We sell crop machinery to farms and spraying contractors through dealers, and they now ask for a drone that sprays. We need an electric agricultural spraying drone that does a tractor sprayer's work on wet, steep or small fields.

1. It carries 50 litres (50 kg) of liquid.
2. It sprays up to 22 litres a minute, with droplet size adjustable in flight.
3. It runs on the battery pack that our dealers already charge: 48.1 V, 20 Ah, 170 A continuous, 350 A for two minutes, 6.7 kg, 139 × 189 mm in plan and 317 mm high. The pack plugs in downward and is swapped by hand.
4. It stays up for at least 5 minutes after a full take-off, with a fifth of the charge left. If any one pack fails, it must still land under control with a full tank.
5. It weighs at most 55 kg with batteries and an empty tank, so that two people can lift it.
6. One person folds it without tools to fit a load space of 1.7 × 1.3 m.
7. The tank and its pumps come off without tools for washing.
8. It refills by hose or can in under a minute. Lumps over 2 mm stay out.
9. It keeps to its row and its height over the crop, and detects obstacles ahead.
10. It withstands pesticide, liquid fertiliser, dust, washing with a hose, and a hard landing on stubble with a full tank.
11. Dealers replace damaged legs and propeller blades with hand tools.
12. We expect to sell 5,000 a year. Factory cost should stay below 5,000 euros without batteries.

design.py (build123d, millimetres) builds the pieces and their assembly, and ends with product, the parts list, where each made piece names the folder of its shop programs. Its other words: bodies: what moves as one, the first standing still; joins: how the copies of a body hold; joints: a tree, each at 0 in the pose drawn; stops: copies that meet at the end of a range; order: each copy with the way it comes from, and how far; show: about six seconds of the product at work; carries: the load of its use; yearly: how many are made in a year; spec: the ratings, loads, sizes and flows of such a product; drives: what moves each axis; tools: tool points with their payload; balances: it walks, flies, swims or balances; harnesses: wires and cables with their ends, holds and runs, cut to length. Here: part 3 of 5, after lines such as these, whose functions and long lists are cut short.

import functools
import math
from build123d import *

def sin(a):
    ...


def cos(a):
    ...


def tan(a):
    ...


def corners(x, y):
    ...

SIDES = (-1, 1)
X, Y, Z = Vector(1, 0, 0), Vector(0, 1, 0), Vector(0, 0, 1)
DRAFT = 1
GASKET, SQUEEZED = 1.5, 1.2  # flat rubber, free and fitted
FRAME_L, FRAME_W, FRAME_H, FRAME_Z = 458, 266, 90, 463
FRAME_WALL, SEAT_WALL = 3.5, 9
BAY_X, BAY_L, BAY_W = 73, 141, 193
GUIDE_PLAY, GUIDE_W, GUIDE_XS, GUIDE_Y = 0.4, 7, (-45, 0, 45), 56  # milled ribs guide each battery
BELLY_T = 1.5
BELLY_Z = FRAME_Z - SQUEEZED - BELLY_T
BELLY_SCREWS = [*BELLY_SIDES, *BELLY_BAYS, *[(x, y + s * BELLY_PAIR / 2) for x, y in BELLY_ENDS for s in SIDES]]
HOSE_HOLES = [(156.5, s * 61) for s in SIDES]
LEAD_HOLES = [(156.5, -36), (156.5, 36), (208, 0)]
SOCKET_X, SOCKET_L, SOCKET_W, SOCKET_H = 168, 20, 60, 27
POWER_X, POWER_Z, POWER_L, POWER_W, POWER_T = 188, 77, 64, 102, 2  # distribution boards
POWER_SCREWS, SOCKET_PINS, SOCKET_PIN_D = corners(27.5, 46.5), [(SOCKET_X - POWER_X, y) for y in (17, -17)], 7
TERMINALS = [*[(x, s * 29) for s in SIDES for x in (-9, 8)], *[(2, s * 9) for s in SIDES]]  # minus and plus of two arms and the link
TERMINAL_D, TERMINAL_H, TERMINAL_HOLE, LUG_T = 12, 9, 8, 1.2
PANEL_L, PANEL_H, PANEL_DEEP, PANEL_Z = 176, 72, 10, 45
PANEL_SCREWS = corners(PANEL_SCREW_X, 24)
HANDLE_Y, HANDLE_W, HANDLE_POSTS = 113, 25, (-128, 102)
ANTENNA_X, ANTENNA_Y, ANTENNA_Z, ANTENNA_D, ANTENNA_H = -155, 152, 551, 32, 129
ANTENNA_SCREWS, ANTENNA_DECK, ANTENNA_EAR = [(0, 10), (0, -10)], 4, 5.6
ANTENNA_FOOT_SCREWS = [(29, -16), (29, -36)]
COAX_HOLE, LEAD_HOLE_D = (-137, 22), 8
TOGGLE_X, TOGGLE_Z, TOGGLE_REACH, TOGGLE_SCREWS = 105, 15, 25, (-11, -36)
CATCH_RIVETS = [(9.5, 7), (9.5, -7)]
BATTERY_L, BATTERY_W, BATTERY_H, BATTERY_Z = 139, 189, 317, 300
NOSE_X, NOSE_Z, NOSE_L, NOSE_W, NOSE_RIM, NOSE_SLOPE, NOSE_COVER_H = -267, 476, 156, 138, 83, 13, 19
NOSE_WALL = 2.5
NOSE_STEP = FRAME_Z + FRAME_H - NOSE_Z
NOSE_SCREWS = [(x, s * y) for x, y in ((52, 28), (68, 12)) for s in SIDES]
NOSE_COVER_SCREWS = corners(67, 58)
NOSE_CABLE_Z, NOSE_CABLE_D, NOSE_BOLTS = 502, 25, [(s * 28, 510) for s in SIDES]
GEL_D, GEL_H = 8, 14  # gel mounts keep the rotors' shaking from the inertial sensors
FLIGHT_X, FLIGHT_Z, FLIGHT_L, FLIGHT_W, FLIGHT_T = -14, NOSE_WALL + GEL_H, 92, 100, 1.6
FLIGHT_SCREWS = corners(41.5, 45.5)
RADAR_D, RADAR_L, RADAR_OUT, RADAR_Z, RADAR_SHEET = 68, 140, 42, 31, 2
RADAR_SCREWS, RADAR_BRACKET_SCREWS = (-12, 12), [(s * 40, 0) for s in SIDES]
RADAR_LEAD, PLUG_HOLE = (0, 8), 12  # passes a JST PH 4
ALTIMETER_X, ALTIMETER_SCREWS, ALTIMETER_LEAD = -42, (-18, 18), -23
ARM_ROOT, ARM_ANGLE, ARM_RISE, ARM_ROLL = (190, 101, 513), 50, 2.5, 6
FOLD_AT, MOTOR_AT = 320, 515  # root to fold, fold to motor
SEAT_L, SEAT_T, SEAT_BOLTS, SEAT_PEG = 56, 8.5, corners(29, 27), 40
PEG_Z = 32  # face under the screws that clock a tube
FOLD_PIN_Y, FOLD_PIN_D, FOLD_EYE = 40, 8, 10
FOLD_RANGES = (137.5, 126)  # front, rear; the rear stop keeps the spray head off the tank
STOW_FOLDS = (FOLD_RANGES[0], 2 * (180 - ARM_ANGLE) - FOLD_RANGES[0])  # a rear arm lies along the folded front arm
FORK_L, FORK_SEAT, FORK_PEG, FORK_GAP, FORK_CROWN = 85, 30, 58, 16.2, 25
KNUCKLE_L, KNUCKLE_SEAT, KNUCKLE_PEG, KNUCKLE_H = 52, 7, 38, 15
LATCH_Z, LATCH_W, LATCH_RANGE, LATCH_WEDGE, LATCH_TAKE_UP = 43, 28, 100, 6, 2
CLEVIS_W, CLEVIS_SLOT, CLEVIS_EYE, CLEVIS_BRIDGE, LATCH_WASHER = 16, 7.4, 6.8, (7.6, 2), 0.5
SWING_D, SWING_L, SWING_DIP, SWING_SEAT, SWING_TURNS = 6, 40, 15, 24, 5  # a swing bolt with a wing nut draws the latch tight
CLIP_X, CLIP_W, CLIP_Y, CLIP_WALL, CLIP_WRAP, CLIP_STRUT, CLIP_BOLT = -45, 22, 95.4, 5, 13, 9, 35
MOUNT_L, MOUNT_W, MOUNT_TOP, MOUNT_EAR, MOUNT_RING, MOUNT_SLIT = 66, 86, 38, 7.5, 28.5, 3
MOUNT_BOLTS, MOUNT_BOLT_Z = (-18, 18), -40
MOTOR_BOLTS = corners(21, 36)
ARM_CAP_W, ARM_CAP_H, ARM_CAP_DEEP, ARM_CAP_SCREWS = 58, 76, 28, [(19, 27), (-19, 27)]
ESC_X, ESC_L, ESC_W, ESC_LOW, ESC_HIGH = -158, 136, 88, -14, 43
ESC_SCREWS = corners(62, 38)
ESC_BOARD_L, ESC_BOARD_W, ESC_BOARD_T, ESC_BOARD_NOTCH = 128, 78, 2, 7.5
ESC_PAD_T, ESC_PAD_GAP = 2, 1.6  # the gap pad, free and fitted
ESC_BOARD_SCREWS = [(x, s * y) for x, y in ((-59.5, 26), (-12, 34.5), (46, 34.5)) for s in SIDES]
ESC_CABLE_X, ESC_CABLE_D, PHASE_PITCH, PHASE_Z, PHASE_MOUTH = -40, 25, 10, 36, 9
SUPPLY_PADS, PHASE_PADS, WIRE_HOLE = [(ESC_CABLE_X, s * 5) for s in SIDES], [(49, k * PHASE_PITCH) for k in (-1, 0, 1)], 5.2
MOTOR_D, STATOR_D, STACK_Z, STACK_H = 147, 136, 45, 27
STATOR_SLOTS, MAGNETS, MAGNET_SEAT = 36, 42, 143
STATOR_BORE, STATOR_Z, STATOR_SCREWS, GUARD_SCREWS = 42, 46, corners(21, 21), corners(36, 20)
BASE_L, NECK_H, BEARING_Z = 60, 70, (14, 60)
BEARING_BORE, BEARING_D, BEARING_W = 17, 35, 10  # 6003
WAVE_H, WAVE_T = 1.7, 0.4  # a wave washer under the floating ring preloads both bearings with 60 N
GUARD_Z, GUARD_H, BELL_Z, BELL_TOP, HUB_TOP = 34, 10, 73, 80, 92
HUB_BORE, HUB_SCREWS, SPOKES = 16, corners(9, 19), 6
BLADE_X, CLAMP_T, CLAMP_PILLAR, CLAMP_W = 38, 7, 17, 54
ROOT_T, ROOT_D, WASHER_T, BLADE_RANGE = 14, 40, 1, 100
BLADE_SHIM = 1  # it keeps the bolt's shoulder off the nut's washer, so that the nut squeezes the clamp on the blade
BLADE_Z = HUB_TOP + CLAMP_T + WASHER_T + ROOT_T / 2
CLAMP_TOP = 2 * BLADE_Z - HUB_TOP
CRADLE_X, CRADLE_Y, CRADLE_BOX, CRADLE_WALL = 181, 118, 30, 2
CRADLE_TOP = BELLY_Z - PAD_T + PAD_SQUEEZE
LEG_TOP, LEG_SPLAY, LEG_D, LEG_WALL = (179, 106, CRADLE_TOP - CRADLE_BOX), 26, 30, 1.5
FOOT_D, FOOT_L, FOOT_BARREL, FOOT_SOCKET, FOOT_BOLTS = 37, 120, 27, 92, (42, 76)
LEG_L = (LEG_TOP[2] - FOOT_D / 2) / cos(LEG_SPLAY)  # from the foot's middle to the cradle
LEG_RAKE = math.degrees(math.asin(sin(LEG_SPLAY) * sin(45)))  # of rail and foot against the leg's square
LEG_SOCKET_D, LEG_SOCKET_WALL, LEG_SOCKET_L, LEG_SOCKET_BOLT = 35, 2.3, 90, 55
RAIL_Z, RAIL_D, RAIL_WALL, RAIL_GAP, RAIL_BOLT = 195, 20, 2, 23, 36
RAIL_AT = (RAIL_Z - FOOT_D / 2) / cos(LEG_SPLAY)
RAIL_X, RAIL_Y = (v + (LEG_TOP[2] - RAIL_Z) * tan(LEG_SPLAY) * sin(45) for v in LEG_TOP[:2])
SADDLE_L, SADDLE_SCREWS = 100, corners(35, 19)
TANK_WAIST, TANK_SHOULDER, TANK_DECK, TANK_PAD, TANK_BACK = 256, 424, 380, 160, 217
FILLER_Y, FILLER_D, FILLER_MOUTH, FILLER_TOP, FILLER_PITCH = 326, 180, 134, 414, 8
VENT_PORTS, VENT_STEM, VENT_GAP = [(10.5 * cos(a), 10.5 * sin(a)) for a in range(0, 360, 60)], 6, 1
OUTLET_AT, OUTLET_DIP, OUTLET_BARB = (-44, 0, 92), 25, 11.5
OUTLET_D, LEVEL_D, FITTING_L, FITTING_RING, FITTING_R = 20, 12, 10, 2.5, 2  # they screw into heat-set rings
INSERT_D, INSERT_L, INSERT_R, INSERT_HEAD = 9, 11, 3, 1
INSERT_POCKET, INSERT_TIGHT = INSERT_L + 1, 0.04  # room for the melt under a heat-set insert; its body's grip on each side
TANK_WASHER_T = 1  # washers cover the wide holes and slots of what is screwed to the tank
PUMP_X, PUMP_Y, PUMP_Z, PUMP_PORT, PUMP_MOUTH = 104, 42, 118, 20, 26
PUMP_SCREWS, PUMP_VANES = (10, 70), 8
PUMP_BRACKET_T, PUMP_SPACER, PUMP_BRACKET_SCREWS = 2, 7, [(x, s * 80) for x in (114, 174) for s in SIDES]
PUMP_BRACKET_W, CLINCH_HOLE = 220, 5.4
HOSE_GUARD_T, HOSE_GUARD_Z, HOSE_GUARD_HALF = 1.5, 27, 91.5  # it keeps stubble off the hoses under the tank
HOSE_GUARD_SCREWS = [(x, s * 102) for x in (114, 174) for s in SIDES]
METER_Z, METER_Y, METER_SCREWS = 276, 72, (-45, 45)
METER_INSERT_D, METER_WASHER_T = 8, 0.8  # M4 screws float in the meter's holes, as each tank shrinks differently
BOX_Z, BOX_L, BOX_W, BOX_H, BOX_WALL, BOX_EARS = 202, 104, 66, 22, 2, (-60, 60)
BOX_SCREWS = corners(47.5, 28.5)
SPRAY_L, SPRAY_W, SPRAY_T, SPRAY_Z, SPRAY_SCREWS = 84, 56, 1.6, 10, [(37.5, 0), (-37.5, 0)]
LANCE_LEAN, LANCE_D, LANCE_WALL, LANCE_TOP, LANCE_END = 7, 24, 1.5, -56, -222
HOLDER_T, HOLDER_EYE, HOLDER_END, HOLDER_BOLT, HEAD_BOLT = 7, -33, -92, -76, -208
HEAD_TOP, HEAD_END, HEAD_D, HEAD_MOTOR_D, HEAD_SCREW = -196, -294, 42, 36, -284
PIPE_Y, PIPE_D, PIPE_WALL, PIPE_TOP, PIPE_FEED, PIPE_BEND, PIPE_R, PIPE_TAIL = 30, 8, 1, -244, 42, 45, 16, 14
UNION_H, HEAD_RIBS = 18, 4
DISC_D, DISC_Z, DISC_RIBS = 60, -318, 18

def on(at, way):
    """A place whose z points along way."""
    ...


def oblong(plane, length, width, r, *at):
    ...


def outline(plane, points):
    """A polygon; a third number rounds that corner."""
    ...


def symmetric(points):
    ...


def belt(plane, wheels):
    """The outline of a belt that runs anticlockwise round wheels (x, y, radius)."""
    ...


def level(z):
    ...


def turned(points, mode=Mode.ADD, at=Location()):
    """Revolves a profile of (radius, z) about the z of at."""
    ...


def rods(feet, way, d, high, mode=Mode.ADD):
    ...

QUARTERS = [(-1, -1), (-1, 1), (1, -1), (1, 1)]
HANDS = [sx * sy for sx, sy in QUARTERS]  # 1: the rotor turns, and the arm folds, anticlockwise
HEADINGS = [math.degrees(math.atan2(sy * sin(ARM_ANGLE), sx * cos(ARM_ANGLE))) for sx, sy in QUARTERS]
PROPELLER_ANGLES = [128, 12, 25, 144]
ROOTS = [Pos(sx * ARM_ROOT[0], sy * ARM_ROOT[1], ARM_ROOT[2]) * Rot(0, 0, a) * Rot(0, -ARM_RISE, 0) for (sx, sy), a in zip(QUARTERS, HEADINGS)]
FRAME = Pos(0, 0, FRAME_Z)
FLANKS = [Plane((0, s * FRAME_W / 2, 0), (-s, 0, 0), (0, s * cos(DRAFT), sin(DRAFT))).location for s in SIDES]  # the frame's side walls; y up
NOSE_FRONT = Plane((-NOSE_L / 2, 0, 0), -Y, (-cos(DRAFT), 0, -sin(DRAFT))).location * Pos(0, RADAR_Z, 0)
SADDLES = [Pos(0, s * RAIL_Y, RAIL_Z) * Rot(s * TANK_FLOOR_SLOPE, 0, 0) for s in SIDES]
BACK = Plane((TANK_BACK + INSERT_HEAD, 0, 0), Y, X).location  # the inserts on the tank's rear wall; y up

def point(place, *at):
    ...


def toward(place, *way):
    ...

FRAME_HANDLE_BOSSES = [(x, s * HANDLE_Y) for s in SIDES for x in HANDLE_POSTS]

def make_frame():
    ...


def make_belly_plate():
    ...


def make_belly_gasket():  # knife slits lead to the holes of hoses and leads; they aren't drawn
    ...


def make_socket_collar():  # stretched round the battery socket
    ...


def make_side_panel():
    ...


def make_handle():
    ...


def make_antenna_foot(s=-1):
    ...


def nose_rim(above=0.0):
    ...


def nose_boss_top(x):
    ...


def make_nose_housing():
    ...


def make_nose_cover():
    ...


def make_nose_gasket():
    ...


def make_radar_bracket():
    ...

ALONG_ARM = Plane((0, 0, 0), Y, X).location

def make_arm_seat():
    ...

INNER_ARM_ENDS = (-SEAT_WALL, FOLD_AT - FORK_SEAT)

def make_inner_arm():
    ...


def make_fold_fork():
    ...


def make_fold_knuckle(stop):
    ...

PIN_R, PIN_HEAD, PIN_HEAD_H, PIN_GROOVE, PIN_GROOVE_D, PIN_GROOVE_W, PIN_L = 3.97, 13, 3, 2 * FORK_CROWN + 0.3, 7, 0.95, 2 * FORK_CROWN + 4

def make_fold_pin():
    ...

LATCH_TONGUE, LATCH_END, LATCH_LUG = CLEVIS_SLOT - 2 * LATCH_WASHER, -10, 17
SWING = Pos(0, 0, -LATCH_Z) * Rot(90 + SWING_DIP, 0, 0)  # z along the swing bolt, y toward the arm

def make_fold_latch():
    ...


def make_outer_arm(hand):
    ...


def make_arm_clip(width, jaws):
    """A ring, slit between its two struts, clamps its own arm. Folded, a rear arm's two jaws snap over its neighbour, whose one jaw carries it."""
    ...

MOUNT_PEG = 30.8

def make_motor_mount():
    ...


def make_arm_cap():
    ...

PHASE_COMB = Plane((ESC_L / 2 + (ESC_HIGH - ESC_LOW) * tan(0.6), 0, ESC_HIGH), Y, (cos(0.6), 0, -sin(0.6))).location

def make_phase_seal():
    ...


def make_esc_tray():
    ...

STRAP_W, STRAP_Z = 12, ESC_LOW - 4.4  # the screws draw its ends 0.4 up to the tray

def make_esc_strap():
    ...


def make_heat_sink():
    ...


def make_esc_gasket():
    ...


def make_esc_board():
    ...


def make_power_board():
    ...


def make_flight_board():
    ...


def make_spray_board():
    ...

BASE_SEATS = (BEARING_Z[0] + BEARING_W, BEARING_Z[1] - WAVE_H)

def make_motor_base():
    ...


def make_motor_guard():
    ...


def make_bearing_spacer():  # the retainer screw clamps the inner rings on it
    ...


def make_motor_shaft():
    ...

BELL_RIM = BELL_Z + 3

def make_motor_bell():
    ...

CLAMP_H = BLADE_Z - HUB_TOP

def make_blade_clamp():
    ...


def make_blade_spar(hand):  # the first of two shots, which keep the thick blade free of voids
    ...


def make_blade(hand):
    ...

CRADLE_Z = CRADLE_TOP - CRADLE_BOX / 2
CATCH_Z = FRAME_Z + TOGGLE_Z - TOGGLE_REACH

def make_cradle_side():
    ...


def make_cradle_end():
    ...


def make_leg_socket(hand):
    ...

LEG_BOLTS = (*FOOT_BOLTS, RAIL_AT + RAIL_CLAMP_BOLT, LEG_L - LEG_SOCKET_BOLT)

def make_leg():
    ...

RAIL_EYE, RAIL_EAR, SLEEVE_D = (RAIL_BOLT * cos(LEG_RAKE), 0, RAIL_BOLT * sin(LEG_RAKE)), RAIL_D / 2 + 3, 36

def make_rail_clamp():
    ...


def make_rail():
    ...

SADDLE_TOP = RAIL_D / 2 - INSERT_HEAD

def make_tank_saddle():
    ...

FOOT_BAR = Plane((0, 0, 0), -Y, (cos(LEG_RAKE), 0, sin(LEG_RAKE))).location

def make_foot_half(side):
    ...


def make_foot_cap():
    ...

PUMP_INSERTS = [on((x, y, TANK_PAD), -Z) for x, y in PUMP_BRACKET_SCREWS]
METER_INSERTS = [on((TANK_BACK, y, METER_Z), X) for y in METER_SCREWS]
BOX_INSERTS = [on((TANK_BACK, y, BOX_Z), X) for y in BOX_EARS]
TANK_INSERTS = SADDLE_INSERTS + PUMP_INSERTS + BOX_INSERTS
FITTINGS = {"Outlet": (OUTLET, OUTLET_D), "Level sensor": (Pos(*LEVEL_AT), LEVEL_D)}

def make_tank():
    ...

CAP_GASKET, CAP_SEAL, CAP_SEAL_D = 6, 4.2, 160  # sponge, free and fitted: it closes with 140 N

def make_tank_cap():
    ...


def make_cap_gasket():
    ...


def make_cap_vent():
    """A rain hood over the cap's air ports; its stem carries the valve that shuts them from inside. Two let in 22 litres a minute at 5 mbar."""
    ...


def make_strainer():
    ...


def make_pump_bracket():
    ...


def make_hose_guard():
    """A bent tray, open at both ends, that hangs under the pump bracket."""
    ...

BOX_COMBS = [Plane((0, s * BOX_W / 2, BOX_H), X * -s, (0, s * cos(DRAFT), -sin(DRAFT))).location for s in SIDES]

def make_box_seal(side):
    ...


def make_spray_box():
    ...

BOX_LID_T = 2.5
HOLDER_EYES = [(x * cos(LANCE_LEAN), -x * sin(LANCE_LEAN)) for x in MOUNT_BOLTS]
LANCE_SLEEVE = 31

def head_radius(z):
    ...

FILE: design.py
def make_feed_pipe():
    with BuildPart() as pipe:
        with BuildLine(Plane.YZ) as path:
            Line((0, 0), (0, -PIPE_FEED))
            bend = JernArc((0, -PIPE_FEED), (0, -1), PIPE_R, -PIPE_BEND)
            PolarLine(bend @ 1, PIPE_TAIL, -90 - PIPE_BEND)
        with BuildSketch():
            Circle(PIPE_D / 2)
            Circle(PIPE_D / 2 - PIPE_WALL, mode=Mode.SUBTRACT)
        sweep(path=path.wire())
    return pipe.part


DISC_HUB, DISC_FLOOR, SPINDLE_D, SPINDLE_FLAT = 8, 2, 6, 2.5


def spindle_section(z, play=0.0):
    with BuildSketch(level(z)) as section:
        Circle(SPINDLE_D / 2 + play)
        split(bisect_by=Plane.YZ.offset(SPINDLE_FLAT + play), keep=Keep.BOTTOM)
    return section.sketch


def make_spray_disc():
    with BuildPart() as disc:
        turned([(0, 0), (DISC_D / 2, 0), (DISC_D / 2 - 0.4, DISC_FLOOR), (5.2, DISC_FLOOR), (5, DISC_HUB), (0, DISC_HUB)])
        with BuildSketch(level(DISC_FLOOR)):  # ribs fling the liquid off the rim
            with PolarLocations(23, DISC_RIBS):
                Rectangle(12, 1.4)
        extrude(amount=2.5, taper=3)
        extrude(spindle_section(DISC_HUB - 5, 0.03), 5, mode=Mode.SUBTRACT)
        rods([(0, 0)], Z, 3.4, 4, Mode.SUBTRACT)
    return disc.part


# ---------------------------------------------------------------- bought units
def make_stator():
    with BuildPart() as stator:
        r = STATOR_BORE / 2
        turned([(r, STATOR_Z), (52, STATOR_Z), (52, STACK_Z + STACK_H), (47, STACK_Z + STACK_H), (47, STATOR_Z + 5), (r + 1.4, STATOR_Z + 5), (r + 1.4, NECK_H - 4), (r, NECK_H - 4)])
        with BuildSketch(level(STACK_Z - 2)):  # coils
            with PolarLocations(58, STATOR_SLOTS):
                Rectangle(14, 7.6)
        extrude(amount=STACK_H + 4)
        turned([(64.5, STACK_Z), (STATOR_D / 2, STACK_Z), (STATOR_D / 2, STACK_Z + STACK_H), (64.5, STACK_Z + STACK_H)])
        rods(STATOR_SCREWS, Z, 4.3, 60, Mode.SUBTRACT)
        rods(GUARD_SCREWS, Z, 3, 60, Mode.SUBTRACT)
    return stator.part


def make_magnet_ring():
    with BuildPart() as ring:
        turned([(MAGNET_SEAT / 2, STACK_Z), (MOTOR_D / 2, STACK_Z), (MOTOR_D / 2, BELL_RIM), (MAGNET_SEAT / 2, BELL_RIM)])
        with BuildSketch(level(STACK_Z)):
            with PolarLocations(STATOR_D / 2 + 2.3, MAGNETS):
                Rectangle(3.4, 8.4)
        extrude(amount=STACK_H)
    return ring.part


BATTERY_HEAD = 288


def make_battery():
    with BuildPart() as battery:
        extrude(oblong(Plane.XY, BATTERY_L, BATTERY_W, 12), BATTERY_HEAD)
        chamfer(battery.edges().group_by(Axis.Z)[0], 3)
        with Locations((BATTERY_L / 2, 0, 70)):  # cooling ribs
            with GridLocations(0, 14, 1, 10):
                Box(4, 6, 110, mode=Mode.SUBTRACT)
        hook = FRAME_Z - BATTERY_Z
        for s in SIDES:  # sprung catches hook 2 deep under the bay's guides
            with Locations((0, s * (BATTERY_W / 2 - 2), hook + 20)):
                Box(34, 8, 64, mode=Mode.SUBTRACT)
            extrude(outline(Plane.YZ, [(s * y, z) for y, z in ((92.5, hook + 53), (94.5, hook + 53), (94.5, hook), (BAY_W / 2 + 0.5, hook), (94, hook - 10), (92.5, hook - 10))]), 15, both=True)
    return battery.part


def make_battery_head():
    rest, top = FRAME_Z + FRAME_H - BATTERY_Z, BATTERY_H - 18
    with BuildPart() as head:
        extrude(oblong(level(BATTERY_HEAD), BATTERY_L, BATTERY_W, 12), top - BATTERY_HEAD, taper=8)
        extrude(oblong(level(BATTERY_HEAD), 60, 84, 6, (SOCKET_X - BAY_X - 14, 0)), 8, taper=30)
        for s in SIDES:  # release buttons of the catches
            extrude(oblong(level(BATTERY_HEAD + 4), 34, 4, 1.5, (0, s * (BATTERY_W / 2 + 1.2))), -4)
            extrude(oblong(level(BATTERY_HEAD), 34, 3.2, 1.5, (0, s * (BATTERY_W / 2 + 1.6))), -30)
        extrude(oblong(level(rest), 36, 84, 6, (SOCKET_X - BAY_X - 2, 0)), BATTERY_HEAD - rest)
        extrude(oblong(level(rest), 20, 4.5, 1.5, *corners(GUIDE_XS[-1], BATTERY_W / 2 + 2.25)), BATTERY_HEAD - rest)  # it hangs on these four ledges
        extrude(oblong(level(BATTERY_HEAD), 20, 7, 1.5, *corners(GUIDE_XS[-1], BATTERY_W / 2 + 1)), 4)
        play = 2 * GUIDE_PLAY + 0.8  # the guides take the side loads before the socket does; the contacts float
        extrude(oblong(level(rest), SOCKET_L + play, SOCKET_W + play, 3.5, (SOCKET_X - BAY_X, 0)), POWER_Z + SOCKET_H - FRAME_H + 1, mode=Mode.SUBTRACT)
        extrude(oblong(level(rest), SOCKET_L + play + 4, SOCKET_W + play + 4, 5.5, (SOCKET_X - BAY_X, 0)), 2.5, taper=45, mode=Mode.SUBTRACT)
        extrude(outline(Plane.YZ, symmetric([(0, BATTERY_H), (56, BATTERY_H, 10), (68, top), (56, top), (50, BATTERY_H - 7, 5), (0, BATTERY_H - 7)])), 11, both=True)
    return head.part


def make_battery_socket():
    with BuildPart() as socket:
        extrude(oblong(Plane.XY, SOCKET_L, SOCKET_W, 3.5), SOCKET_H)
        chamfer(socket.edges().group_by(Axis.Z)[-1], 1)
        with Locations((0, 0, SOCKET_H)):
            with GridLocations(0, 8, 1, 6):
                Box(12, 2, 20, mode=Mode.SUBTRACT)
    return socket.part


def make_antenna():
    with BuildPart() as antenna:
        turned([(0, 0), (ANTENNA_D / 2 + 1, 0), (ANTENNA_D / 2 + 1, 14), (ANTENNA_D / 2, 16), (ANTENNA_D / 2 - 0.5, ANTENNA_H, 4), (0, ANTENNA_H)])
        rods(ANTENNA_SCREWS, Z, 3, 7, Mode.SUBTRACT)
    return antenna.part


def make_radar():
    with BuildPart() as radar:
        rods([(-RADAR_L / 2, 0, 0)], X, RADAR_D, RADAR_L)
        fillet(radar.edges().filter_by(GeomType.CIRCLE), 4)
        for s in SIDES:
            rods([(s * RADAR_L / 2, y, 0) for y in RADAR_SCREWS], -s * X, 4, 9, Mode.SUBTRACT)
    return radar.part


def make_altimeter():
    with BuildPart() as altimeter:
        extrude(oblong(Plane.XY, 62, 54, 8), -13, taper=10)
        rods([(0, y) for y in ALTIMETER_SCREWS], -Z, 3, 8, Mode.SUBTRACT)
    return altimeter.part

def make_toggle_latch():
    """Shut; the bail reaches toward +x, and the screws go in through the lever."""
    with BuildPart() as latch:
        extrude(oblong(Plane.XY, 47, 15, 3, (-18.5, 0)), 1.2)
        extrude(belt(Plane.XZ, [(0, 7.5, 6.6), (-46, 12.8, 1.3)]), 8.5, both=True)
        extrude(oblong(level(1.2), 70, 13.6, 0, (-20, 0)), 11.7, mode=Mode.SUBTRACT)
        rods([(0, -9.5, 7.5)], Y, 3, 19)
        with BuildSketch(level(4.5)):
            with Locations(((TOGGLE_REACH - 3) / 2, 0)):
                RectangleRounded(TOGGLE_REACH + 9, 25, 5)
                RectangleRounded(TOGGLE_REACH + 3, 19, 2, mode=Mode.SUBTRACT)
        extrude(amount=3)
        for s in SIDES:  # the nuts that set the bail's reach
            with BuildSketch(Plane.YZ.offset(8)):
                with Locations((s * 11, 6)):
                    RegularPolygon(2.75, 6, major_radius=False)
            extrude(amount=4)
        rods([(x, 0) for x in TOGGLE_SCREWS], Z, 4.3, 1.2, Mode.SUBTRACT)
        rods([(x, 0, 1.2) for x in TOGGLE_SCREWS], Z, 8.5, 20, Mode.SUBTRACT)
    return latch.part


def make_catch_plate():
    with BuildPart() as catch:
        extrude(oblong(Plane.XY, 16.2, 25, 2, (6.9, 0)), 1.2)
        extrude(outline(Plane.XZ, [(-1.2, 0), (0, 0), (0, 8), (2, 9), (1.4, 10), (-1.2, 8.8)]), 6.2, both=True)
        rods(CATCH_RIVETS, Z, 4.3, 1.2, Mode.SUBTRACT)
    return catch.part


PUMP_TOP = TANK_PAD - INSERT_HEAD - PUMP_SPACER - PUMP_BRACKET_T - PUMP_Z


def make_pump():
    with BuildPart() as pump:
        turned([(0, -17), (30, -17, 4), (30, 18), (27, 18), (27, 42), (24, 42), (24, 84, 4), (0, 84)], at=ALONG_ARM)
        extrude(oblong(Plane.XY, 16, 22, 3, *[(x, 0) for x in PUMP_SCREWS]), PUMP_TOP)
        rods([(0, s * PUMP_PORT, 0) for s in SIDES], -Z, 17, PUMP_MOUTH)
        turned([(0, -11), (21, -11), (21, 11), (4.05, 11), (4.05, 40), (0, 40)], Mode.SUBTRACT, ALONG_ARM)
        rods([(0, s * PUMP_PORT, 0) for s in SIDES], -Z, 8, PUMP_MOUTH, Mode.SUBTRACT)
        rods([(x, 0, PUMP_TOP) for x in PUMP_SCREWS], -Z, 4, 8, Mode.SUBTRACT)
    return pump.part


def make_pump_rotor():  # a rubber impeller; the cam that bends its vanes isn't drawn
    with BuildPart() as rotor:
        turned([(0, -10.8), (10, -10.8), (10, 10.8), (4, 10.8), (4, 39.8), (0, 39.8)], at=ALONG_ARM)
        with BuildSketch(Plane.YZ):
            with PolarLocations(14, PUMP_VANES):
                SlotOverall(13.6, 2.5)
        extrude(amount=10.8, both=True)
    return rotor.part


METER_DEEP, METER_PORT = 22, 22


def make_flow_meter():
    with BuildPart() as meter:
        extrude(oblong(Plane.XY, 2 * METER_Y + 22, 24, 4), METER_DEEP)
        rods([(s * METER_Y, -METER_PORT, METER_DEEP / 2) for s in SIDES], Y, 16, 2 * METER_PORT)
        rods([(s * METER_Y, -METER_PORT, METER_DEEP / 2) for s in SIDES], Y, 8, 2 * METER_PORT, Mode.SUBTRACT)
        rods([(x, 0) for x in METER_SCREWS], Z, 5.5, 3, Mode.SUBTRACT)
        rods([(x, 0, 3) for x in METER_SCREWS], Z, 11, METER_DEEP, Mode.SUBTRACT)
    return meter.part


OUTLET_MOUTH = 26


def make_outlet():
    """Its head swivels; a cap nut clamps each hose on its nipple."""
    nipples = [(s * OUTLET_BARB, 0) for s in SIDES]
    with BuildPart() as outlet:
        turned([(0, -FITTING_L), (OUTLET_D / 2, -FITTING_L), (OUTLET_D / 2, 0), (16, 0), (16, 3), (0, 3)])
        extrude(belt(level(3), [(x, y, 10) for x, y in nipples]), 10)
        rods([(x, y, 13) for x, y in nipples], Z, 16, 2)
        with BuildSketch(level(15)):
            with Locations(*nipples):
                RegularPolygon(9.5, 8, major_radius=False, rotation=22.5)
        extrude(amount=OUTLET_MOUTH - 15)
        rods([(0, 0, -FITTING_L)], Z, 14, FITTING_L + 5, Mode.SUBTRACT)
        extrude(belt(level(5), [(x, y, 7.5) for x, y in nipples]), 6, mode=Mode.SUBTRACT)
        rods([(x, y, 6) for x, y in nipples], Z, 8, OUTLET_MOUTH, Mode.SUBTRACT)
    return outlet.part


def make_level_sensor():
    with BuildPart() as sensor:
        with BuildSketch():
            RegularPolygon(11, 6, major_radius=False)
        extrude(amount=10)
        turned([(0, 0), (LEVEL_D / 2, 0), (LEVEL_D / 2, -FITTING_L), (4, -FITTING_L), (4, -122), (0, -122)])
    return sensor.part


HEAD_MOTOR_H = 61


def make_head_motor():
    with BuildPart() as motor:
        turned([(SPINDLE_D / 2 + 0.03, 0), (HEAD_MOTOR_D / 2, 0), (HEAD_MOTOR_D / 2, 46), (8, 46), (8, HEAD_MOTOR_H), (0, HEAD_MOTOR_H), (0, 40), (9, 40), (9, 16), (SPINDLE_D / 2 + 0.03, 16)])
        for s in SIDES:
            rods([(s * HEAD_MOTOR_D / 2, 0, HEAD_SCREW - HEAD_END)], -s * X, 3, 8, Mode.SUBTRACT)
    return motor.part


SPINDLE_END = DISC_Z + DISC_HUB - 5 - HEAD_END


def make_head_spindle():
    with BuildPart() as spindle:
        turned([(0, SPINDLE_END + 5), (SPINDLE_D / 2, SPINDLE_END + 5), (SPINDLE_D / 2, 16.1), (8.7, 16.1), (8.7, 39.9), (0, 39.9)])
        extrude(spindle_section(SPINDLE_END), 5)
        rods([(0, 0, SPINDLE_END)], Z, 3, 8, Mode.SUBTRACT)
    return spindle.part


def make_thermal_pad():
    with BuildPart() as pad:
        extrude(oblong(Plane.XY, 44, 66, 0, (16, 0)), ESC_PAD_T)
    return pad.part


PHASE_AXIS = ESC_HIGH + SQUEEZED - ESC_PAD_GAP - ESC_BOARD_T - PHASE_Z


def make_phase_socket():
    with BuildPart() as socket:
        rods([(0, 0, -ESC_BOARD_T)], Z, WIRE_HOLE - 0.1, ESC_BOARD_T)
        rods([(0, 0)], Z, 7, 3)
        rods([(-4.5, 0, PHASE_AXIS)], X, 8, PHASE_MOUTH + 4.5)
        rods([(PHASE_MOUTH, 0, PHASE_AXIS)], -X, 6.5, 11, Mode.SUBTRACT)
    return socket.part


def make_gel_mount():
    with BuildPart() as mount:
        rods([(0, 0)], Z, GEL_D, GEL_H)
        for z, way in ((0, Z), (GEL_H, -Z)):
            rods([(0, 0, z)], way, 3, 4.5, Mode.SUBTRACT)
    return mount.part


def make_hose_union():
    """Pushes on the pipe, which its collet grips; the cap nut clamps the hose on a nipple."""
    grip = PIPE_D / 2 - 0.05
    with BuildPart() as union:
        turned([(grip, -12), (6, -12), (6, -10), (7, -10), (7, 5), (6, 5), (6, UNION_H), (3, UNION_H), (3, 0), (grip, 0)])
        extrude(hexagon(UNION_H - 11, 15), 11)
        rods([(0, 0)], Z, 6, UNION_H, Mode.SUBTRACT)
    return union.part


def make_umbrella_valve():  # its rim is drawn 0.3 into the cap, which it presses on
    with BuildPart() as valve:
        turned([(0, 2), (2.6, 2), (VENT_STEM / 2 + 0.1, 1), (VENT_STEM / 2 + 0.1, -3), (8, -3), (14.2, 0.3), (15.4, 0.3), (8.4, -3.9), (0, -4.6)])
    return valve.part


# ---------------------------------------------------------------- standard parts
def hexagon(z, flats):
    with BuildSketch(level(z)) as sketch:
        RegularPolygon(flats / 2, 6, major_radius=False)
    return sketch.sketch


def shank(d, length):
    return [(d / 2, 0), (d / 2, 0.5 - length), (d / 2 - 0.5, -length), (0, -length)]


def make_cap_screw(d, length):  # ISO 4762
    head, key = {3: (5.5, 2.5), 4: (7, 3), 5: (8.5, 4), 6: (10, 5), 8: (13, 6)}[d]
    with BuildPart() as screw:
        turned([(0, d), (0.45 * head, d), (head / 2, 0.9 * d), (head / 2, 0), *shank(d, length)])
        extrude(hexagon(d, key), -0.55 * d, mode=Mode.SUBTRACT)
    return screw.part


def make_button_screw(d, length):  # ISO 7380
    head, key = {3: (5.7, 2), 4: (7.6, 2.5), 5: (9.5, 3), 6: (10.5, 4), 10: (17.5, 6)}[d]
    with BuildPart() as screw:
        turned([(0, 0.55 * d), (0.21 * head, 0.55 * d), (0.45 * head, 0.22 * d), (head / 2, 0.08 * d), (head / 2, 0), *shank(d, length)])
        extrude(hexagon(0.55 * d, key), -0.3 * d, mode=Mode.SUBTRACT)
    return screw.part


def make_tapping_screw(d, length):
    head = {2.9: 5.5, 3.5: 6.6}[d]
    with BuildPart() as screw:
        turned([(0, 0.83 * d), (0.33 * head, 0.83 * d), (head / 2, 0.48 * d), (head / 2, 0), (d / 2, 0), (d / 2, 0.8 * d - length), (0.1 * d, -length), (0, -length)])
        for size in ((d, 0.7), (0.7, d)):
            extrude(oblong(level(0.83 * d), *size, 0), -0.4 * d, mode=Mode.SUBTRACT)
    return screw.part


SHOULDERS = {6: (5, 9.5, 10, 4.5, 3), 10: (8, 13, 16, 7, 5)}  # thread and its length, head and its height, key


def make_shoulder_screw(d, length):  # ISO 7379; its shoulder stands on z = 0
    thread, tail, head, high, key = SHOULDERS[d]
    r, top = d / 2 - 0.02, length + high
    with BuildPart() as screw:
        turned([(0, top), (head / 2 - 0.5, top), (head / 2, top - 0.5), (head / 2, length), (r, length), (r, 0), *shank(thread, tail)])
        extrude(hexagon(top, key), -0.55 * high, mode=Mode.SUBTRACT)
    return screw.part


def make_swing_bolt():  # DIN 444 B
    with BuildPart() as bolt:
        rods([(-3.5, 0, 0)], X, 14, 7)
        chamfer(bolt.edges().filter_by(GeomType.CIRCLE), 0.8)
        turned([(0, 0), (SWING_D / 2, 0), (SWING_D / 2, SWING_L - 0.5), (SWING_D / 2 - 0.5, SWING_L), (0, SWING_L)])
        rods([(-3.5, 0, 0)], X, 6.03, 7, Mode.SUBTRACT)
    return bolt.part


def make_wing_nut():  # DIN 315 M6
    with BuildPart() as nut:
        turned([(0, 0), (6, 0), (4.8, 7.8), (0, 7.8)])
        for s in SIDES:
            extrude(belt(Plane.XZ, [(s * 4, 5, 2.2), (s * 10.5, 11.1, 4.5)]), 1.2, both=True)
        rods([(0, 0)], Z, SWING_D, 16, Mode.SUBTRACT)
        rods([(0, 0, 7.8)], Z, SWING_D + 2, 8, Mode.SUBTRACT)
    return nut.part


def wave(r):
    rise = (WAVE_H - WAVE_T) / 2
    return Edge.make_spline([Vector(r * cos(a), r * sin(a), rise + rise * cos(3 * a)) for a in range(0, 360, 10)], periodic=True)


def make_wave_washer():  # at its working height; 3.8 when free
    with BuildPart() as washer:
        extrude(Face.make_surface_from_curves(wave(14.5), wave(17.3)), WAVE_T, dir=Z)
    return washer.part


def make_lock_nut(d):
    flats, body, high = {4: (7, 3.2, 5), 5: (8, 4.7, 6.2), 6: (10, 5.2, 7), 8: (13, 6.8, 9.2)}[d]
    with BuildPart() as nut:
        extrude(hexagon(0, flats), body)
        turned([(0, body), (0.47 * flats, body), (0.4 * flats, high), (0, high)])
        rods([(0, 0)], Z, d, high, Mode.SUBTRACT)
    return nut.part


def make_blind_rivet():  # ISO 15983 4 x 8, without the bulb that setting raises
    with BuildPart() as rivet:
        turned([(0, 0.5), (1.2, 0.5), (1.2, 1.7), (2.7, 1.4), (4.2, 0.6), (4.2, 0), (2, 0), (2, -8), (0, -8)])
    return rivet.part


def make_clinch_nut():  # M4; its shank is pressed into the sheet
    with BuildPart() as nut:
        turned([(2, -1.4), (CLINCH_HOLE / 2, -1.4), (CLINCH_HOLE / 2, 0), (3.95, 0), (3.95, 2), (2, 2)])
    return nut.part


def make_terminal():
    with BuildPart() as terminal:
        r = TERMINAL_HOLE / 2 - 0.05
        turned([(3, -POWER_T), (r, -POWER_T), (r, 0), (TERMINAL_D / 2, 0), (TERMINAL_D / 2, TERMINAL_H), (3, TERMINAL_H)])
    return terminal.part


def make_ring(bore, d, high):
    """A washer or a plain bush."""
    with BuildPart() as ring:
        turned([(bore / 2, 0), (d / 2, 0), (d / 2, high), (bore / 2, high)])
    return ring.part


def make_bearing_ring(inner):
    r, half = (11.4, 2) if inner else (11.55, 2.05)
    rim, middle = (BEARING_BORE if inner else BEARING_D) / 2, BEARING_W / 2
    with BuildPart() as ring:
        turned([(rim, 0), (r, 0), (r, middle - half), (r + 0.35, middle - half), (r + 0.35, middle + half), (r, middle + half), (r, BEARING_W), (rim, BEARING_W)])
    return ring.part


def make_flanged_bush():
    with BuildPart() as bush:
        turned([(4, 1), (7.5, 1), (7.5, 0), (5, 0), (5, -8.2), (4.6, -9), (4, -9)])
    return bush.part


def make_e_clip():  # DIN 6799 7
    with BuildPart() as clip:
        turned([(3.5, 0), (7, 0), (7, 0.9), (3.5, 0.9)])
        extrude(oblong(Plane.XY, 8, 5.8, 0, (4, 0)), 0.9, mode=Mode.SUBTRACT)
    return clip.part


def make_grommet(hole, bore, lip, t=BELLY_T):
    with BuildPart() as grommet:
        r = hole / 2
        turned([(bore / 2, -lip), (r + lip, -lip, 1), (r + lip, 0), (r, 0), (r, t), (r + lip, t), (r + lip, t + lip, 1), (bore / 2, t + lip)])
    return grommet.part


def make_tank_insert(thread, d):
    r = d / 2 + INSERT_TIGHT  # its barbed knurl, 0.4 larger, holds 1 kN against 250 N in use, and isn't drawn
    with BuildPart() as insert:
        turned([(thread / 2, INSERT_HEAD), (d / 2 + 1, INSERT_HEAD), (d / 2 + 1, 0), (r, 0), (r, 2 - INSERT_L), (r - 1, -INSERT_L), (thread / 2, -INSERT_L)])
    return insert.part


def make_fitting_insert(d):  # heat-set; the fitting's washer seals across its seam
    r = d / 2 + FITTING_RING + INSERT_TIGHT  # its barbed knurl isn't drawn
    with BuildPart() as ring:
        turned([(d / 2, 0), (r, 0), (r, -FITTING_L, FITTING_R), (d / 2, -FITTING_L)])
    return ring.part


# ---------------------------------------------------------------- where each copy stands
def within(hosts, *places):
    return [host * place for host in hosts for place in places]


def pattern(points, z, way=Z):
    return [on((x, y, z), way) for x, y in points]


def bolted(hosts, at, ways, across):
    """The places of screws and of their nuts, through something across wide."""
    return [[host * on(Vector(p) + way * (s * across / 2), way * s) for host, way in zip(hosts, ways) for p in at] for s in (1, -1)]


OVER, ROUND = Rot(180, 0, 0), Rot(0, 0, 180)
BELLY = Pos(0, 0, BELLY_Z)
WALLS = within([FRAME], *FLANKS)
ANTENNAS = [Pos(ANTENNA_X, s * ANTENNA_Y, ANTENNA_Z) for s in SIDES]
TOGGLES = within(WALLS, *[Pos(s * TOGGLE_X, TOGGLE_Z, 0) * Rot(0, 0, -90) for s in SIDES])
CATCHES = [Plane((-s * t * TOGGLE_X, s * (CRADLE_Y + CRADLE_BOX / 2), CATCH_Z + 0.1), -Z, s * Y).location for s in SIDES for t in SIDES]
ENDS = [ROUND, Location()]  # front, rear
POWER_BOARDS = within(ENDS, Pos(POWER_X, 0, FRAME_Z + POWER_Z) * OVER)
NOSE = Pos(NOSE_X, 0, NOSE_Z)
NOSE_FACE = Plane((-FRAME_L / 2 + (NOSE_CABLE_Z - FRAME_Z) * tan(DRAFT), 0, NOSE_CABLE_Z), -Y, (-cos(DRAFT), 0, sin(DRAFT))).location
FLIGHT = NOSE * Pos(FLIGHT_X, 0, FLIGHT_Z)
RADAR = NOSE * NOSE_FRONT
FOLDS = within(ROOTS, Pos(FOLD_AT, 0, 0))
HINGES = [fold * Rot(90 - 90 * h, 0, 0) for fold, h in zip(FOLDS, HANDS)]
LATCHES = [fold * Rot(0, 0, 90 - 90 * h) for fold, h in zip(FOLDS, HANDS)]
SWINGS = within(LATCHES, SWING)
CLEVIS_PINS = within(FOLDS, *[on((CLEVIS_W / 2, 0, s * LATCH_Z), -X) for s in SIDES])
BUNGS = within(ROOTS, Pos(INNER_ARM_ENDS[0], 0, 0) * ALONG_ARM)
PINS = [fold * Pos(0, h * FOLD_PIN_Y, FORK_CROWN) for fold, h in zip(FOLDS, HANDS)]
TIPS = [fold * Pos(MOTOR_AT, 0, 0) * Rot(h * ARM_ROLL, 0, 0) for fold, h in zip(FOLDS, HANDS)]
ESCS = within(TIPS, Pos(ESC_X, 0, 0))
SINKS = within(ESCS, Pos(0, 0, ESC_HIGH + SQUEEZED))
ESC_BOARDS = within(SINKS, Pos(0, 0, -ESC_PAD_GAP) * OVER)
ARM_CAPS = within(TIPS, Pos(MOUNT_L / 2, 0, 0) * ALONG_ARM)
MOTORS = within(TIPS, Pos(0, 0, MOUNT_TOP))
ROTORS = [motor * Rot(0, 0, angle - heading) for motor, angle, heading in zip(MOTORS, PROPELLER_ANGLES, HEADINGS)]
BLADES = within(ROTORS, Pos(BLADE_X, 0, BLADE_Z), ROUND * Pos(BLADE_X, 0, BLADE_Z))
LEG_SOCKETS = [Pos(sx * LEG_TOP[0], sy * LEG_TOP[1], LEG_TOP[2]) * Rot(0, 0, math.degrees(math.atan2(sy, sx))) * Rot(0, -LEG_SPLAY, 0) * ROUND for sx, sy in QUARTERS]
LEGS = [Plane(point(top, 0, 0, -LEG_L), X * -sx - toward(top, 0, 0, sin(LEG_RAKE)), toward(top, 0, 0, 1)).location for top, (sx, sy) in zip(LEG_SOCKETS, QUARTERS)]
LEG_OUT = [Y * -h for h in HANDS]
RAIL_CLAMPS = within(LEGS, Pos(0, 0, RAIL_AT))
RAILS = [Plane((0, s * RAIL_Y, RAIL_Z), X, X.cross(toward(leg, 0, 1, 0))).location for s, leg in zip(SIDES, LEGS)]
FILLERS = [Pos(0, s * FILLER_Y, FILLER_TOP) for s in SIDES]
PUMPS = [Pos(PUMP_X, s * PUMP_Y, PUMP_Z) for s in SIDES]
METER, BOX = BACK * Pos(0, METER_Z, 0), BACK * Pos(0, BOX_Z, 0)
SPRAY = BOX * Pos(0, 0, SPRAY_Z)
LANCES = [tip * Pos(0, -h * (MOUNT_EAR + HOLDER_T / 2), MOUNT_BOLT_Z) * Rot(0, -LANCE_LEAN, 0) for tip, h in zip(TIPS[2:], HANDS[2:])]
HEADS = [lance * Rot(0, 0, 90 + 90 * h) for lance, h in zip(LANCES, HANDS[2:])]


def folded(k):
    pin = FOLDS[k] * Pos(0, HANDS[k] * FOLD_PIN_Y, 0)
    return pin * Rot(0, 0, HANDS[k] * STOW_FOLDS[k // 2]) * pin.inverse() * TIPS[k]


def clip_place(k):
    """Each clip is set to face its neighbour's tube."""
    other = folded(k).inverse() * folded((k + 2) % 4)
    aim = point(other, other.position.X - CLIP_X, 0, 0)
    return TIPS[k] * Pos(CLIP_X, 0, 0) * Rot(math.degrees(math.atan(aim.Z / aim.Y)), 0, 0) * Rot(0, 0, 180 * (aim.Y < 0))


CLIPS = [clip_place(k) for k in range(4)]


def handed(places, hand):
    each = len(places) // len(HANDS)
    return [p for k, p in enumerate(places) if HANDS[k // each] == hand]


def pegs(x):
    return [on((x, 0, s * PEG_Z), s * Z) for s in SIDES]


PLACES = {
    "Frame": [FRAME],
    "Belly plate": [BELLY],
    "Belly gasket": [BELLY * Pos(0, 0, BELLY_T)],
    "Belly screw": within([BELLY], *pattern(BELLY_SCREWS, 0, -Z)),
    "Hose grommet": within([BELLY], *pattern(HOSE_HOLES, 0)),
    "Lead grommet": within([BELLY], *pattern(LEAD_HOLES[:2], 0)),
    "Supply grommet": within([BELLY], *pattern(LEAD_HOLES[2:], 0)),
    "Coax grommet": [wall * Pos(-s * COAX_HOLE[0], COAX_HOLE[1], -FRAME_WALL) for s, wall in zip(SIDES, WALLS)],
    "Side panel": within(WALLS, Pos(0, PANEL_Z, 0)),
    "Panel screw": within(within(WALLS, Pos(0, PANEL_Z, 0)), *pattern(PANEL_SCREWS, 3)),
    "Handle": [FRAME * Pos(0, s * HANDLE_Y, FRAME_H) for s in SIDES],
    "Handle screw": within([FRAME], *pattern(FRAME_HANDLE_BOSSES, FRAME_H + 3)),
    "Left antenna foot": ANTENNAS[:1],
    "Right antenna foot": ANTENNAS[1:],
    "Antenna": ANTENNAS,
    "Antenna screw": within(ANTENNAS, *pattern(ANTENNA_SCREWS, -ANTENNA_DECK, -Z)),
    "Antenna foot screw": [wall * Pos(-s * (ANTENNA_X + x), ANTENNA_Z - FRAME_Z + z, ANTENNA_EAR + 0.1 + 2 * z * tan(DRAFT)) for s, wall in zip(SIDES, WALLS) for x, z in ANTENNA_FOOT_SCREWS],
    "Toggle latch": TOGGLES,
    "Toggle screw": within(TOGGLES, *[Pos(x, 0, 1.2) for x in TOGGLE_SCREWS]),
    "Catch plate": CATCHES,
    "Catch rivet": within(CATCHES, *pattern(CATCH_RIVETS, 1.2)),
    "Cradle pad": pattern(corners(TOGGLE_X, CRADLE_Y + 6), CRADLE_TOP),
    "Power board": POWER_BOARDS,
    "Power board screw": within(POWER_BOARDS, *pattern(POWER_SCREWS, POWER_T)),
    "Power terminal": within(POWER_BOARDS, *pattern(TERMINALS, POWER_T)),
    "Terminal screw": within(POWER_BOARDS, *pattern(TERMINALS, POWER_T + TERMINAL_H + LUG_T)),
    "Socket collar": within(ENDS, Pos(SOCKET_X, 0, FRAME_Z + FRAME_H - FRAME_WALL - GASKET)),
    "Battery socket": within(ENDS, Pos(SOCKET_X, 0, FRAME_Z + POWER_Z)),
    "Battery": within(ENDS, Pos(BAY_X, 0, BATTERY_Z)),
    "Battery head": within(ENDS, Pos(BAY_X, 0, BATTERY_Z)),
    "Nose housing": [NOSE],
    "Nose screw": within([NOSE], *pattern(NOSE_SCREWS, NOSE_STEP + NOSE_WALL)),
    "Nose bolt": [NOSE_FACE * Pos(y, z - NOSE_CABLE_Z, NOSE_WALL) for y, z in NOSE_BOLTS],
    "Nose nut": [NOSE_FACE * on((y, z - NOSE_CABLE_Z, -FRAME_WALL), -Z) for y, z in NOSE_BOLTS],
    "Nose grommet": [NOSE_FACE * Pos(0, 0, -FRAME_WALL)],
    "Radar grommet": [RADAR * Pos(*RADAR_LEAD, -NOSE_WALL)],
    "Nose gasket": [NOSE * nose_rim().location],
    "Nose cover": [NOSE],
    "Nose cover screw": [NOSE * Pos(x, y, nose_boss_top(x) + 2.5) for x, y in NOSE_COVER_SCREWS],
    "Flight board": [FLIGHT],
    "Flight board screw": within([FLIGHT], *pattern(FLIGHT_SCREWS, FLIGHT_T)),
    "Gel mount": within([FLIGHT], *pattern(FLIGHT_SCREWS, -GEL_H)),
    "Gel mount screw": within([FLIGHT], *pattern(FLIGHT_SCREWS, -FLIGHT_Z, -Z)),
    "Radar bracket": [RADAR],
    "Radar bracket screw": within([RADAR], *pattern(RADAR_BRACKET_SCREWS, RADAR_SHEET)),
    "Radar bracket nut": within([RADAR], *pattern(RADAR_BRACKET_SCREWS, -NOSE_WALL, -Z)),
    "Radar": [RADAR * Pos(0, 0, RADAR_OUT)],
    "Radar screw": [RADAR * on((s * (RADAR_L / 2 + RADAR_SHEET), y, RADAR_OUT), s * X) for s in SIDES for y in RADAR_SCREWS],
    "Altimeter": [NOSE * Pos(ALTIMETER_X, 0, 0)],
    "Altimeter screw": [NOSE * Pos(ALTIMETER_X, y, NOSE_WALL) for y in ALTIMETER_SCREWS],
    "Arm seat": ROOTS,
    "Seat screw": within(ROOTS, *[on((SEAT_T, y, z), X) for y, z in SEAT_BOLTS]),
    "Seat nut": within(ROOTS, *[on((-SEAT_WALL, y, z), -X) for y, z in SEAT_BOLTS]),
    "Inner arm": ROOTS,
    "Inner arm screw": within(ROOTS, *pegs(SEAT_PEG), *pegs(FOLD_AT - FORK_PEG)),
    "Fold fork": HINGES,
    "Fold pin": PINS,
    "Pin clip": within(PINS, Pos(0, 0, -PIN_GROOVE - 0.92)),
    "Front fold knuckle": HINGES[:2],
    "Rear fold knuckle": HINGES[2:],
    "Fold bush": within(HINGES, *[on((0, FOLD_PIN_Y, s * KNUCKLE_H), s * Z) for s in SIDES]),
    "Fold latch": LATCHES,
    "Latch screw": CLEVIS_PINS,
    "Latch nut": within(CLEVIS_PINS, OVER),
    "Latch washer": within(FOLDS, *[on((s * LATCH_TONGUE / 2, 0, LATCH_Z), s * X) for s in SIDES]),
    "Swing bolt": SWINGS,
    "Wing nut": within(SWINGS, Pos(0, 0, SWING_SEAT)),
    "Front arm bung": BUNGS[:2],
    "Rear arm bung": BUNGS[2:],
    "Outer arm CCW": handed(TIPS, 1),
    "Outer arm CW": handed(TIPS, -1),
    "Outer arm screw": within(FOLDS, *pegs(KNUCKLE_PEG)),
    "Arm rest": CLIPS[:2],
    "Arm clip": CLIPS[2:],
    "Controller tray": ESCS,
    "Controller strap": within(ESCS, *[Pos(s * ESC_SCREWS[0][0], 0, 0) for s in SIDES]),
    "Controller screw": within(ESCS, *pattern(ESC_SCREWS, STRAP_Z, -Z)),
    "Phase seal": within(ESCS, PHASE_COMB),
    "Controller grommet": within(ESCS, Pos(ESC_CABLE_X, 0, 0)),
    "Phase socket": within(ESC_BOARDS, *[Pos(x, y, ESC_BOARD_T) for x, y in PHASE_PADS]),
    "Controller gasket": within(ESCS, Pos(0, 0, ESC_HIGH)),
    "Heat sink": SINKS,
    "Thermal pad": within(SINKS, Pos(0, 0, -ESC_PAD_T)),
    "Controller board": ESC_BOARDS,
    "Controller board screw": within(ESC_BOARDS, *pattern(ESC_BOARD_SCREWS, ESC_BOARD_T)),
    "Motor mount": TIPS,
    "Mount peg screw": within(TIPS, on((0, MOUNT_PEG, 0), Y)),
    "Arm cap": ARM_CAPS,
    "Arm cap screw": within(ARM_CAPS, *pattern(ARM_CAP_SCREWS, 2.5)),
    "Motor base": MOTORS,
    "Motor screw": within(MOTORS, *pattern(MOTOR_BOLTS, -5, -Z)),
    "Bearing outer ring": within(MOTORS, *[Pos(0, 0, z) for z in BEARING_Z]),
    "Bearing inner ring": within(MOTORS, *[Pos(0, 0, z) for z in BEARING_Z]),
    "Bearing spacer": within(MOTORS, Pos(0, 0, BASE_SEATS[0])),
    "Bearing wave washer": within(MOTORS, Pos(0, 0, BASE_SEATS[1])),
    "Stator": MOTORS,
    "Stator screw": within(MOTORS, *pattern(STATOR_SCREWS, STATOR_Z + 5)),
    "Motor guard": within(MOTORS, Pos(0, 0, GUARD_Z)),
    "Guard screw": within(MOTORS, *pattern(GUARD_SCREWS, GUARD_Z, -Z)),
    "Motor shaft": ROTORS,
    "Motor bell": ROTORS,
    "Magnet ring": ROTORS,
    "Retainer washer": within(ROTORS, on((0, 0, BEARING_Z[0]), -Z), Pos(0, 0, CLAMP_TOP)),
    "Retainer screw": within(ROTORS, on((0, 0, BEARING_Z[0] - 2), -Z), Pos(0, 0, CLAMP_TOP + 2)),
    "Blade clamp": within(ROTORS, Pos(0, 0, HUB_TOP), Pos(0, 0, CLAMP_TOP) * OVER),
    "Hub screw": within(ROTORS, *pattern(HUB_SCREWS, CLAMP_TOP)),
    "Blade CCW": handed(BLADES, 1),
    "Blade CW": handed(BLADES, -1),
    "Blade spar CCW": handed(BLADES, 1),
    "Blade spar CW": handed(BLADES, -1),
    "Blade bush": within(BLADES, Pos(0, 0, -ROOT_T / 2)),
    "Blade washer": within(BLADES, Pos(0, 0, -ROOT_T / 2 - WASHER_T), Pos(0, 0, ROOT_T / 2)),
    "Blade shim": within(BLADES, Pos(0, 0, CLAMP_H)),
    "Blade bolt": within(BLADES, Pos(0, 0, BLADE_SHIM - CLAMP_H)),
    "Blade nut washer": within(BLADES, Pos(0, 0, -CLAMP_H) * OVER),
    "Blade nut": within(BLADES, Pos(0, 0, -CLAMP_H - 1.6) * OVER),
    "Cradle side": within(ENDS, Pos(0, CRADLE_Y, CRADLE_Z)),
    "Cradle end": within(ENDS, Pos(CRADLE_X, 0, CRADLE_Z) * Rot(0, 0, -90)),
    "Leg socket A": handed(LEG_SOCKETS, 1),
    "Leg socket B": handed(LEG_SOCKETS, -1),
    "Leg": LEGS,
    "Rail clamp": RAIL_CLAMPS,
    "Rail": RAILS,
    "Foot half A": LEGS,
    "Foot half B": LEGS,
    "Foot cap": within(LEGS, *[FOOT_BAR * on((0, 0, s * FOOT_BARREL), s * Z) for s in SIDES]),
    "Tank": [Location()],
    "Tank insert": TANK_INSERTS,
    "Meter insert": METER_INSERTS,
    "Tank saddle": SADDLES,

    "Saddle washer": within(SADDLES, *pattern(SADDLE_SCREWS, SADDLE_TOP - 3, -Z)),
    "Saddle screw": within(SADDLES, *pattern(SADDLE_SCREWS, SADDLE_TOP - 3 - TANK_WASHER_T, -Z)),
    "Tank cap": FILLERS,
    "Cap gasket": within(FILLERS, Pos(0, 0, CAP_SEAL - CAP_GASKET)),
    "Cap vent": within(FILLERS, Pos(0, 0, CAP_SEAL + 3)),
    "Vent valve": within(FILLERS, Pos(0, 0, CAP_SEAL)),
    "Strainer": FILLERS,
    "Pump bracket": [Pos(PUMP_X, 0, PUMP_Z + PUMP_TOP)],
    "Hose guard": [Location()],
    "Hose guard nut": pattern(HOSE_GUARD_SCREWS, PUMP_Z + PUMP_TOP + PUMP_BRACKET_T),
    "Hose guard screw": pattern(HOSE_GUARD_SCREWS, PUMP_Z + PUMP_TOP - HOSE_GUARD_T, -Z),
    "Pump spacer": within(PUMP_INSERTS, Pos(0, 0, INSERT_HEAD)),
    "Pump bracket washer": within(PUMP_INSERTS, Pos(0, 0, INSERT_HEAD + PUMP_SPACER + PUMP_BRACKET_T)),
    "Pump bracket screw": within(PUMP_INSERTS, Pos(0, 0, INSERT_HEAD + PUMP_SPACER + PUMP_BRACKET_T + TANK_WASHER_T)),
    "Pump": PUMPS,
    "Pump rotor": PUMPS,
    "Pump screw": within(PUMPS, *[Pos(x, 0, PUMP_TOP + PUMP_BRACKET_T) for x in PUMP_SCREWS]),
    "Flow meter": [METER],
    "Meter washer": within(METER_INSERTS, Pos(0, 0, INSERT_HEAD + 3)),
    "Meter screw": within(METER_INSERTS, Pos(0, 0, INSERT_HEAD + 3 + METER_WASHER_T)),
    "Spray box washer": within(BOX_INSERTS, Pos(0, 0, INSERT_HEAD + 3)),
    "Tank wall screw": within(BOX_INSERTS, Pos(0, 0, INSERT_HEAD + 3 + TANK_WASHER_T)),
    "Spray box": [BOX],
    "Spray board": [SPRAY],
    "Spray board screw": within([SPRAY], *pattern(SPRAY_SCREWS, SPRAY_T)),
    "Lower box seal": [BOX * BOX_COMBS[0]],
    "Upper box seal": [BOX * BOX_COMBS[1]],
    "Spray box gasket": [BOX * Pos(0, 0, BOX_H)],
    "Spray box lid": [BOX * Pos(0, 0, BOX_H + SQUEEZED)],
    "Spray box screw": within([BOX], *pattern(BOX_SCREWS, BOX_H + SQUEEZED + BOX_LID_T)),
    "Lance holder": LANCES,
    "Lance": LANCES,
    "Head shell": HEADS,
    "Feed pipe": within(HEADS, Pos(0, PIPE_Y, PIPE_TOP)),
    "Hose union": within(HEADS, Pos(0, PIPE_Y, PIPE_TOP)),
    "Head motor": within(HEADS, Pos(0, 0, HEAD_END)),
    "Head motor screw": within(HEADS, *[on((s * head_radius(HEAD_SCREW), 0, HEAD_SCREW), s * X) for s in SIDES]),
    "Head spindle": within(HEADS, Pos(0, 0, HEAD_END)),
    "Spray disc": within(HEADS, Pos(0, 0, DISC_Z)),
    "Disc screw": within(HEADS, on((0, 0, DISC_Z), -Z)),
}
for name, (wall, _) in FITTINGS.items():
    PLACES.update({name: [wall * Pos(0, 0, SQUEEZED)], f"{name} seal": [wall], f"{name} insert": [wall]})
for name, (screws, nuts) in {
    "Clip": bolted(CLIPS, [(0, CLIP_BOLT, 0)], [-Z] * 4, 2 * CLIP_STRUT),
    "Mount clamp": bolted(TIPS[:2], [(x, 0, MOUNT_BOLT_Z) for x in MOUNT_BOLTS], [Y * h for h in HANDS], 2 * MOUNT_EAR),
    "Holder": bolted(LANCES, [(x, 0, z) for x, z in HOLDER_EYES], [Y * -h for h in HANDS[2:]], HOLDER_T),
    "Lance": bolted(LANCES, [(0, 0, HOLDER_BOLT)], [Y * -h for h in HANDS[2:]], LANCE_SLEEVE),
    "Head": bolted(LANCES, [(0, 0, HEAD_BOLT)], [X, X], LANCE_D + 6.1),
    "Socket": bolted(LEGS, [(0, 0, LEG_BOLTS[-1])], LEG_OUT, LEG_SOCKET_D),
    "Leg": bolted(LEGS, [(0, 0, z) for z in LEG_BOLTS[:-1]], LEG_OUT, SLEEVE_D),
    "Rail": bolted(RAIL_CLAMPS, [RAIL_EYE], LEG_OUT, 2 * RAIL_EAR),
}.items():
    PLACES[f"{name} bolt"], PLACES[f"{name} nut"] = screws, nuts
PLACES["Holder nut"] = within(PLACES["Holder nut"], Pos(0, 0, 2 * MOUNT_EAR))


def placed(name, piece):
    return [place * piece for place in PLACES[name]]


if __name__ == "__main__":
    assembly = Compound(children=[
        *placed("Frame", make_frame()),  # Frame
        *placed("Belly plate", make_belly_plate()),  # Belly plate
        *placed("Belly gasket", make_belly_gasket()),  # Belly gasket
        *placed("Side panel", make_side_panel()),  # Side panel
        *placed("Handle", make_handle()),  # Handle
        *placed("Left antenna foot", make_antenna_foot(-1)),  # Left antenna foot
        *placed("Right antenna foot", make_antenna_foot(1)),  # Right antenna foot
        *placed("Power board", make_power_board()),  # Power board
        *placed("Nose housing", make_nose_housing()),  # Nose housing
        *placed("Nose gasket", make_nose_gasket()),  # Nose gasket
        *placed("Nose cover", make_nose_cover()),  # Nose cover
        *placed("Flight board", make_flight_board()),  # Flight board
        *placed("Radar bracket", make_radar_bracket()),  # Radar bracket
        *placed("Arm seat", make_arm_seat()),  # Arm seat
        *placed("Inner arm", make_inner_arm()),  # Inner arm
        *placed("Fold fork", make_fold_fork()),  # Fold fork
        *placed("Fold pin", make_fold_pin()),  # Fold pin
        *placed("Front fold knuckle", make_fold_knuckle(FOLD_RANGES[0])),  # Front fold knuckle
        *placed("Rear fold knuckle", make_fold_knuckle(FOLD_RANGES[1])),  # Rear fold knuckle
        *placed("Fold latch", make_fold_latch()),  # Fold latch
        *placed("Outer arm CCW", make_outer_arm(1)),  # Outer arm CCW
        *placed("Outer arm CW", make_outer_arm(-1)),  # Outer arm CW
        *placed("Arm clip", make_arm_clip(CLIP_W, 2)),  # Arm clip
        *placed("Controller tray", make_esc_tray()),  # Controller tray
        *placed("Controller strap", make_esc_strap()),  # Controller strap
        *placed("Controller gasket", make_esc_gasket()),  # Controller gasket
        *placed("Heat sink", make_heat_sink()),  # Heat sink
        *placed("Controller board", make_esc_board()),  # Controller board
        *placed("Motor mount", make_motor_mount()),  # Motor mount
        *placed("Arm cap", make_arm_cap()),  # Arm cap
        *placed("Motor base", make_motor_base()),  # Motor base
        *placed("Motor guard", make_motor_guard()),  # Motor guard
        *placed("Motor shaft", make_motor_shaft()),  # Motor shaft
        *placed("Motor bell", make_motor_bell()),  # Motor bell
        *placed("Bearing spacer", make_bearing_spacer()),  # Bearing spacer
        *placed("Phase seal", make_phase_seal()),  # Phase seal
        *placed("Socket collar", make_socket_collar()),  # Socket collar
        *placed("Blade clamp", make_blade_clamp()),  # Blade clamp
        *placed("Blade CCW", make_blade(1)),  # Blade CCW
        *placed("Blade CW", make_blade(-1)),  # Blade CW
        *placed("Blade spar CCW", make_blade_spar(1)),  # Blade spar CCW
        *placed("Blade spar CW", make_blade_spar(-1)),  # Blade spar CW
        *placed("Cradle side", make_cradle_side()),  # Cradle side
        *placed("Cradle end", make_cradle_end()),  # Cradle end
        *placed("Leg socket A", make_leg_socket(1)),  # Leg socket A
        *placed("Leg socket B", make_leg_socket(-1)),  # Leg socket B
        *placed("Leg", make_leg()),  # Leg
        *placed("Rail clamp", make_rail_clamp()),  # Rail clamp
        *placed("Rail", make_rail()),  # Rail
        *placed("Foot half A", make_foot_half(1)),  # Foot half A
        *placed("Foot half B", make_foot_half(-1)),  # Foot half B
        *placed("Foot cap", make_foot_cap()),  # Foot cap
        *placed("Tank", make_tank()),  # Tank
        *placed("Tank saddle", make_tank_saddle()),  # Tank saddle
        *placed("Tank cap", make_tank_cap()),  # Tank cap
        *placed("Cap gasket", make_cap_gasket()),  # Cap gasket
        *placed("Cap vent", make_cap_vent()),  # Cap vent
        *placed("Strainer", make_strainer()),  # Strainer
        *placed("Pump bracket", make_pump_bracket()),  # Pump bracket
        *placed("Hose guard", make_hose_guard()),  # Hose guard
        *placed("Spray box", make_spray_box()),  # Spray box
        *placed("Lower box seal", make_box_seal(-1)),  # Lower box seal
        *placed("Upper box seal", make_box_seal(1)),  # Upper box seal
        *placed("Spray board", make_spray_board()),  # Spray board
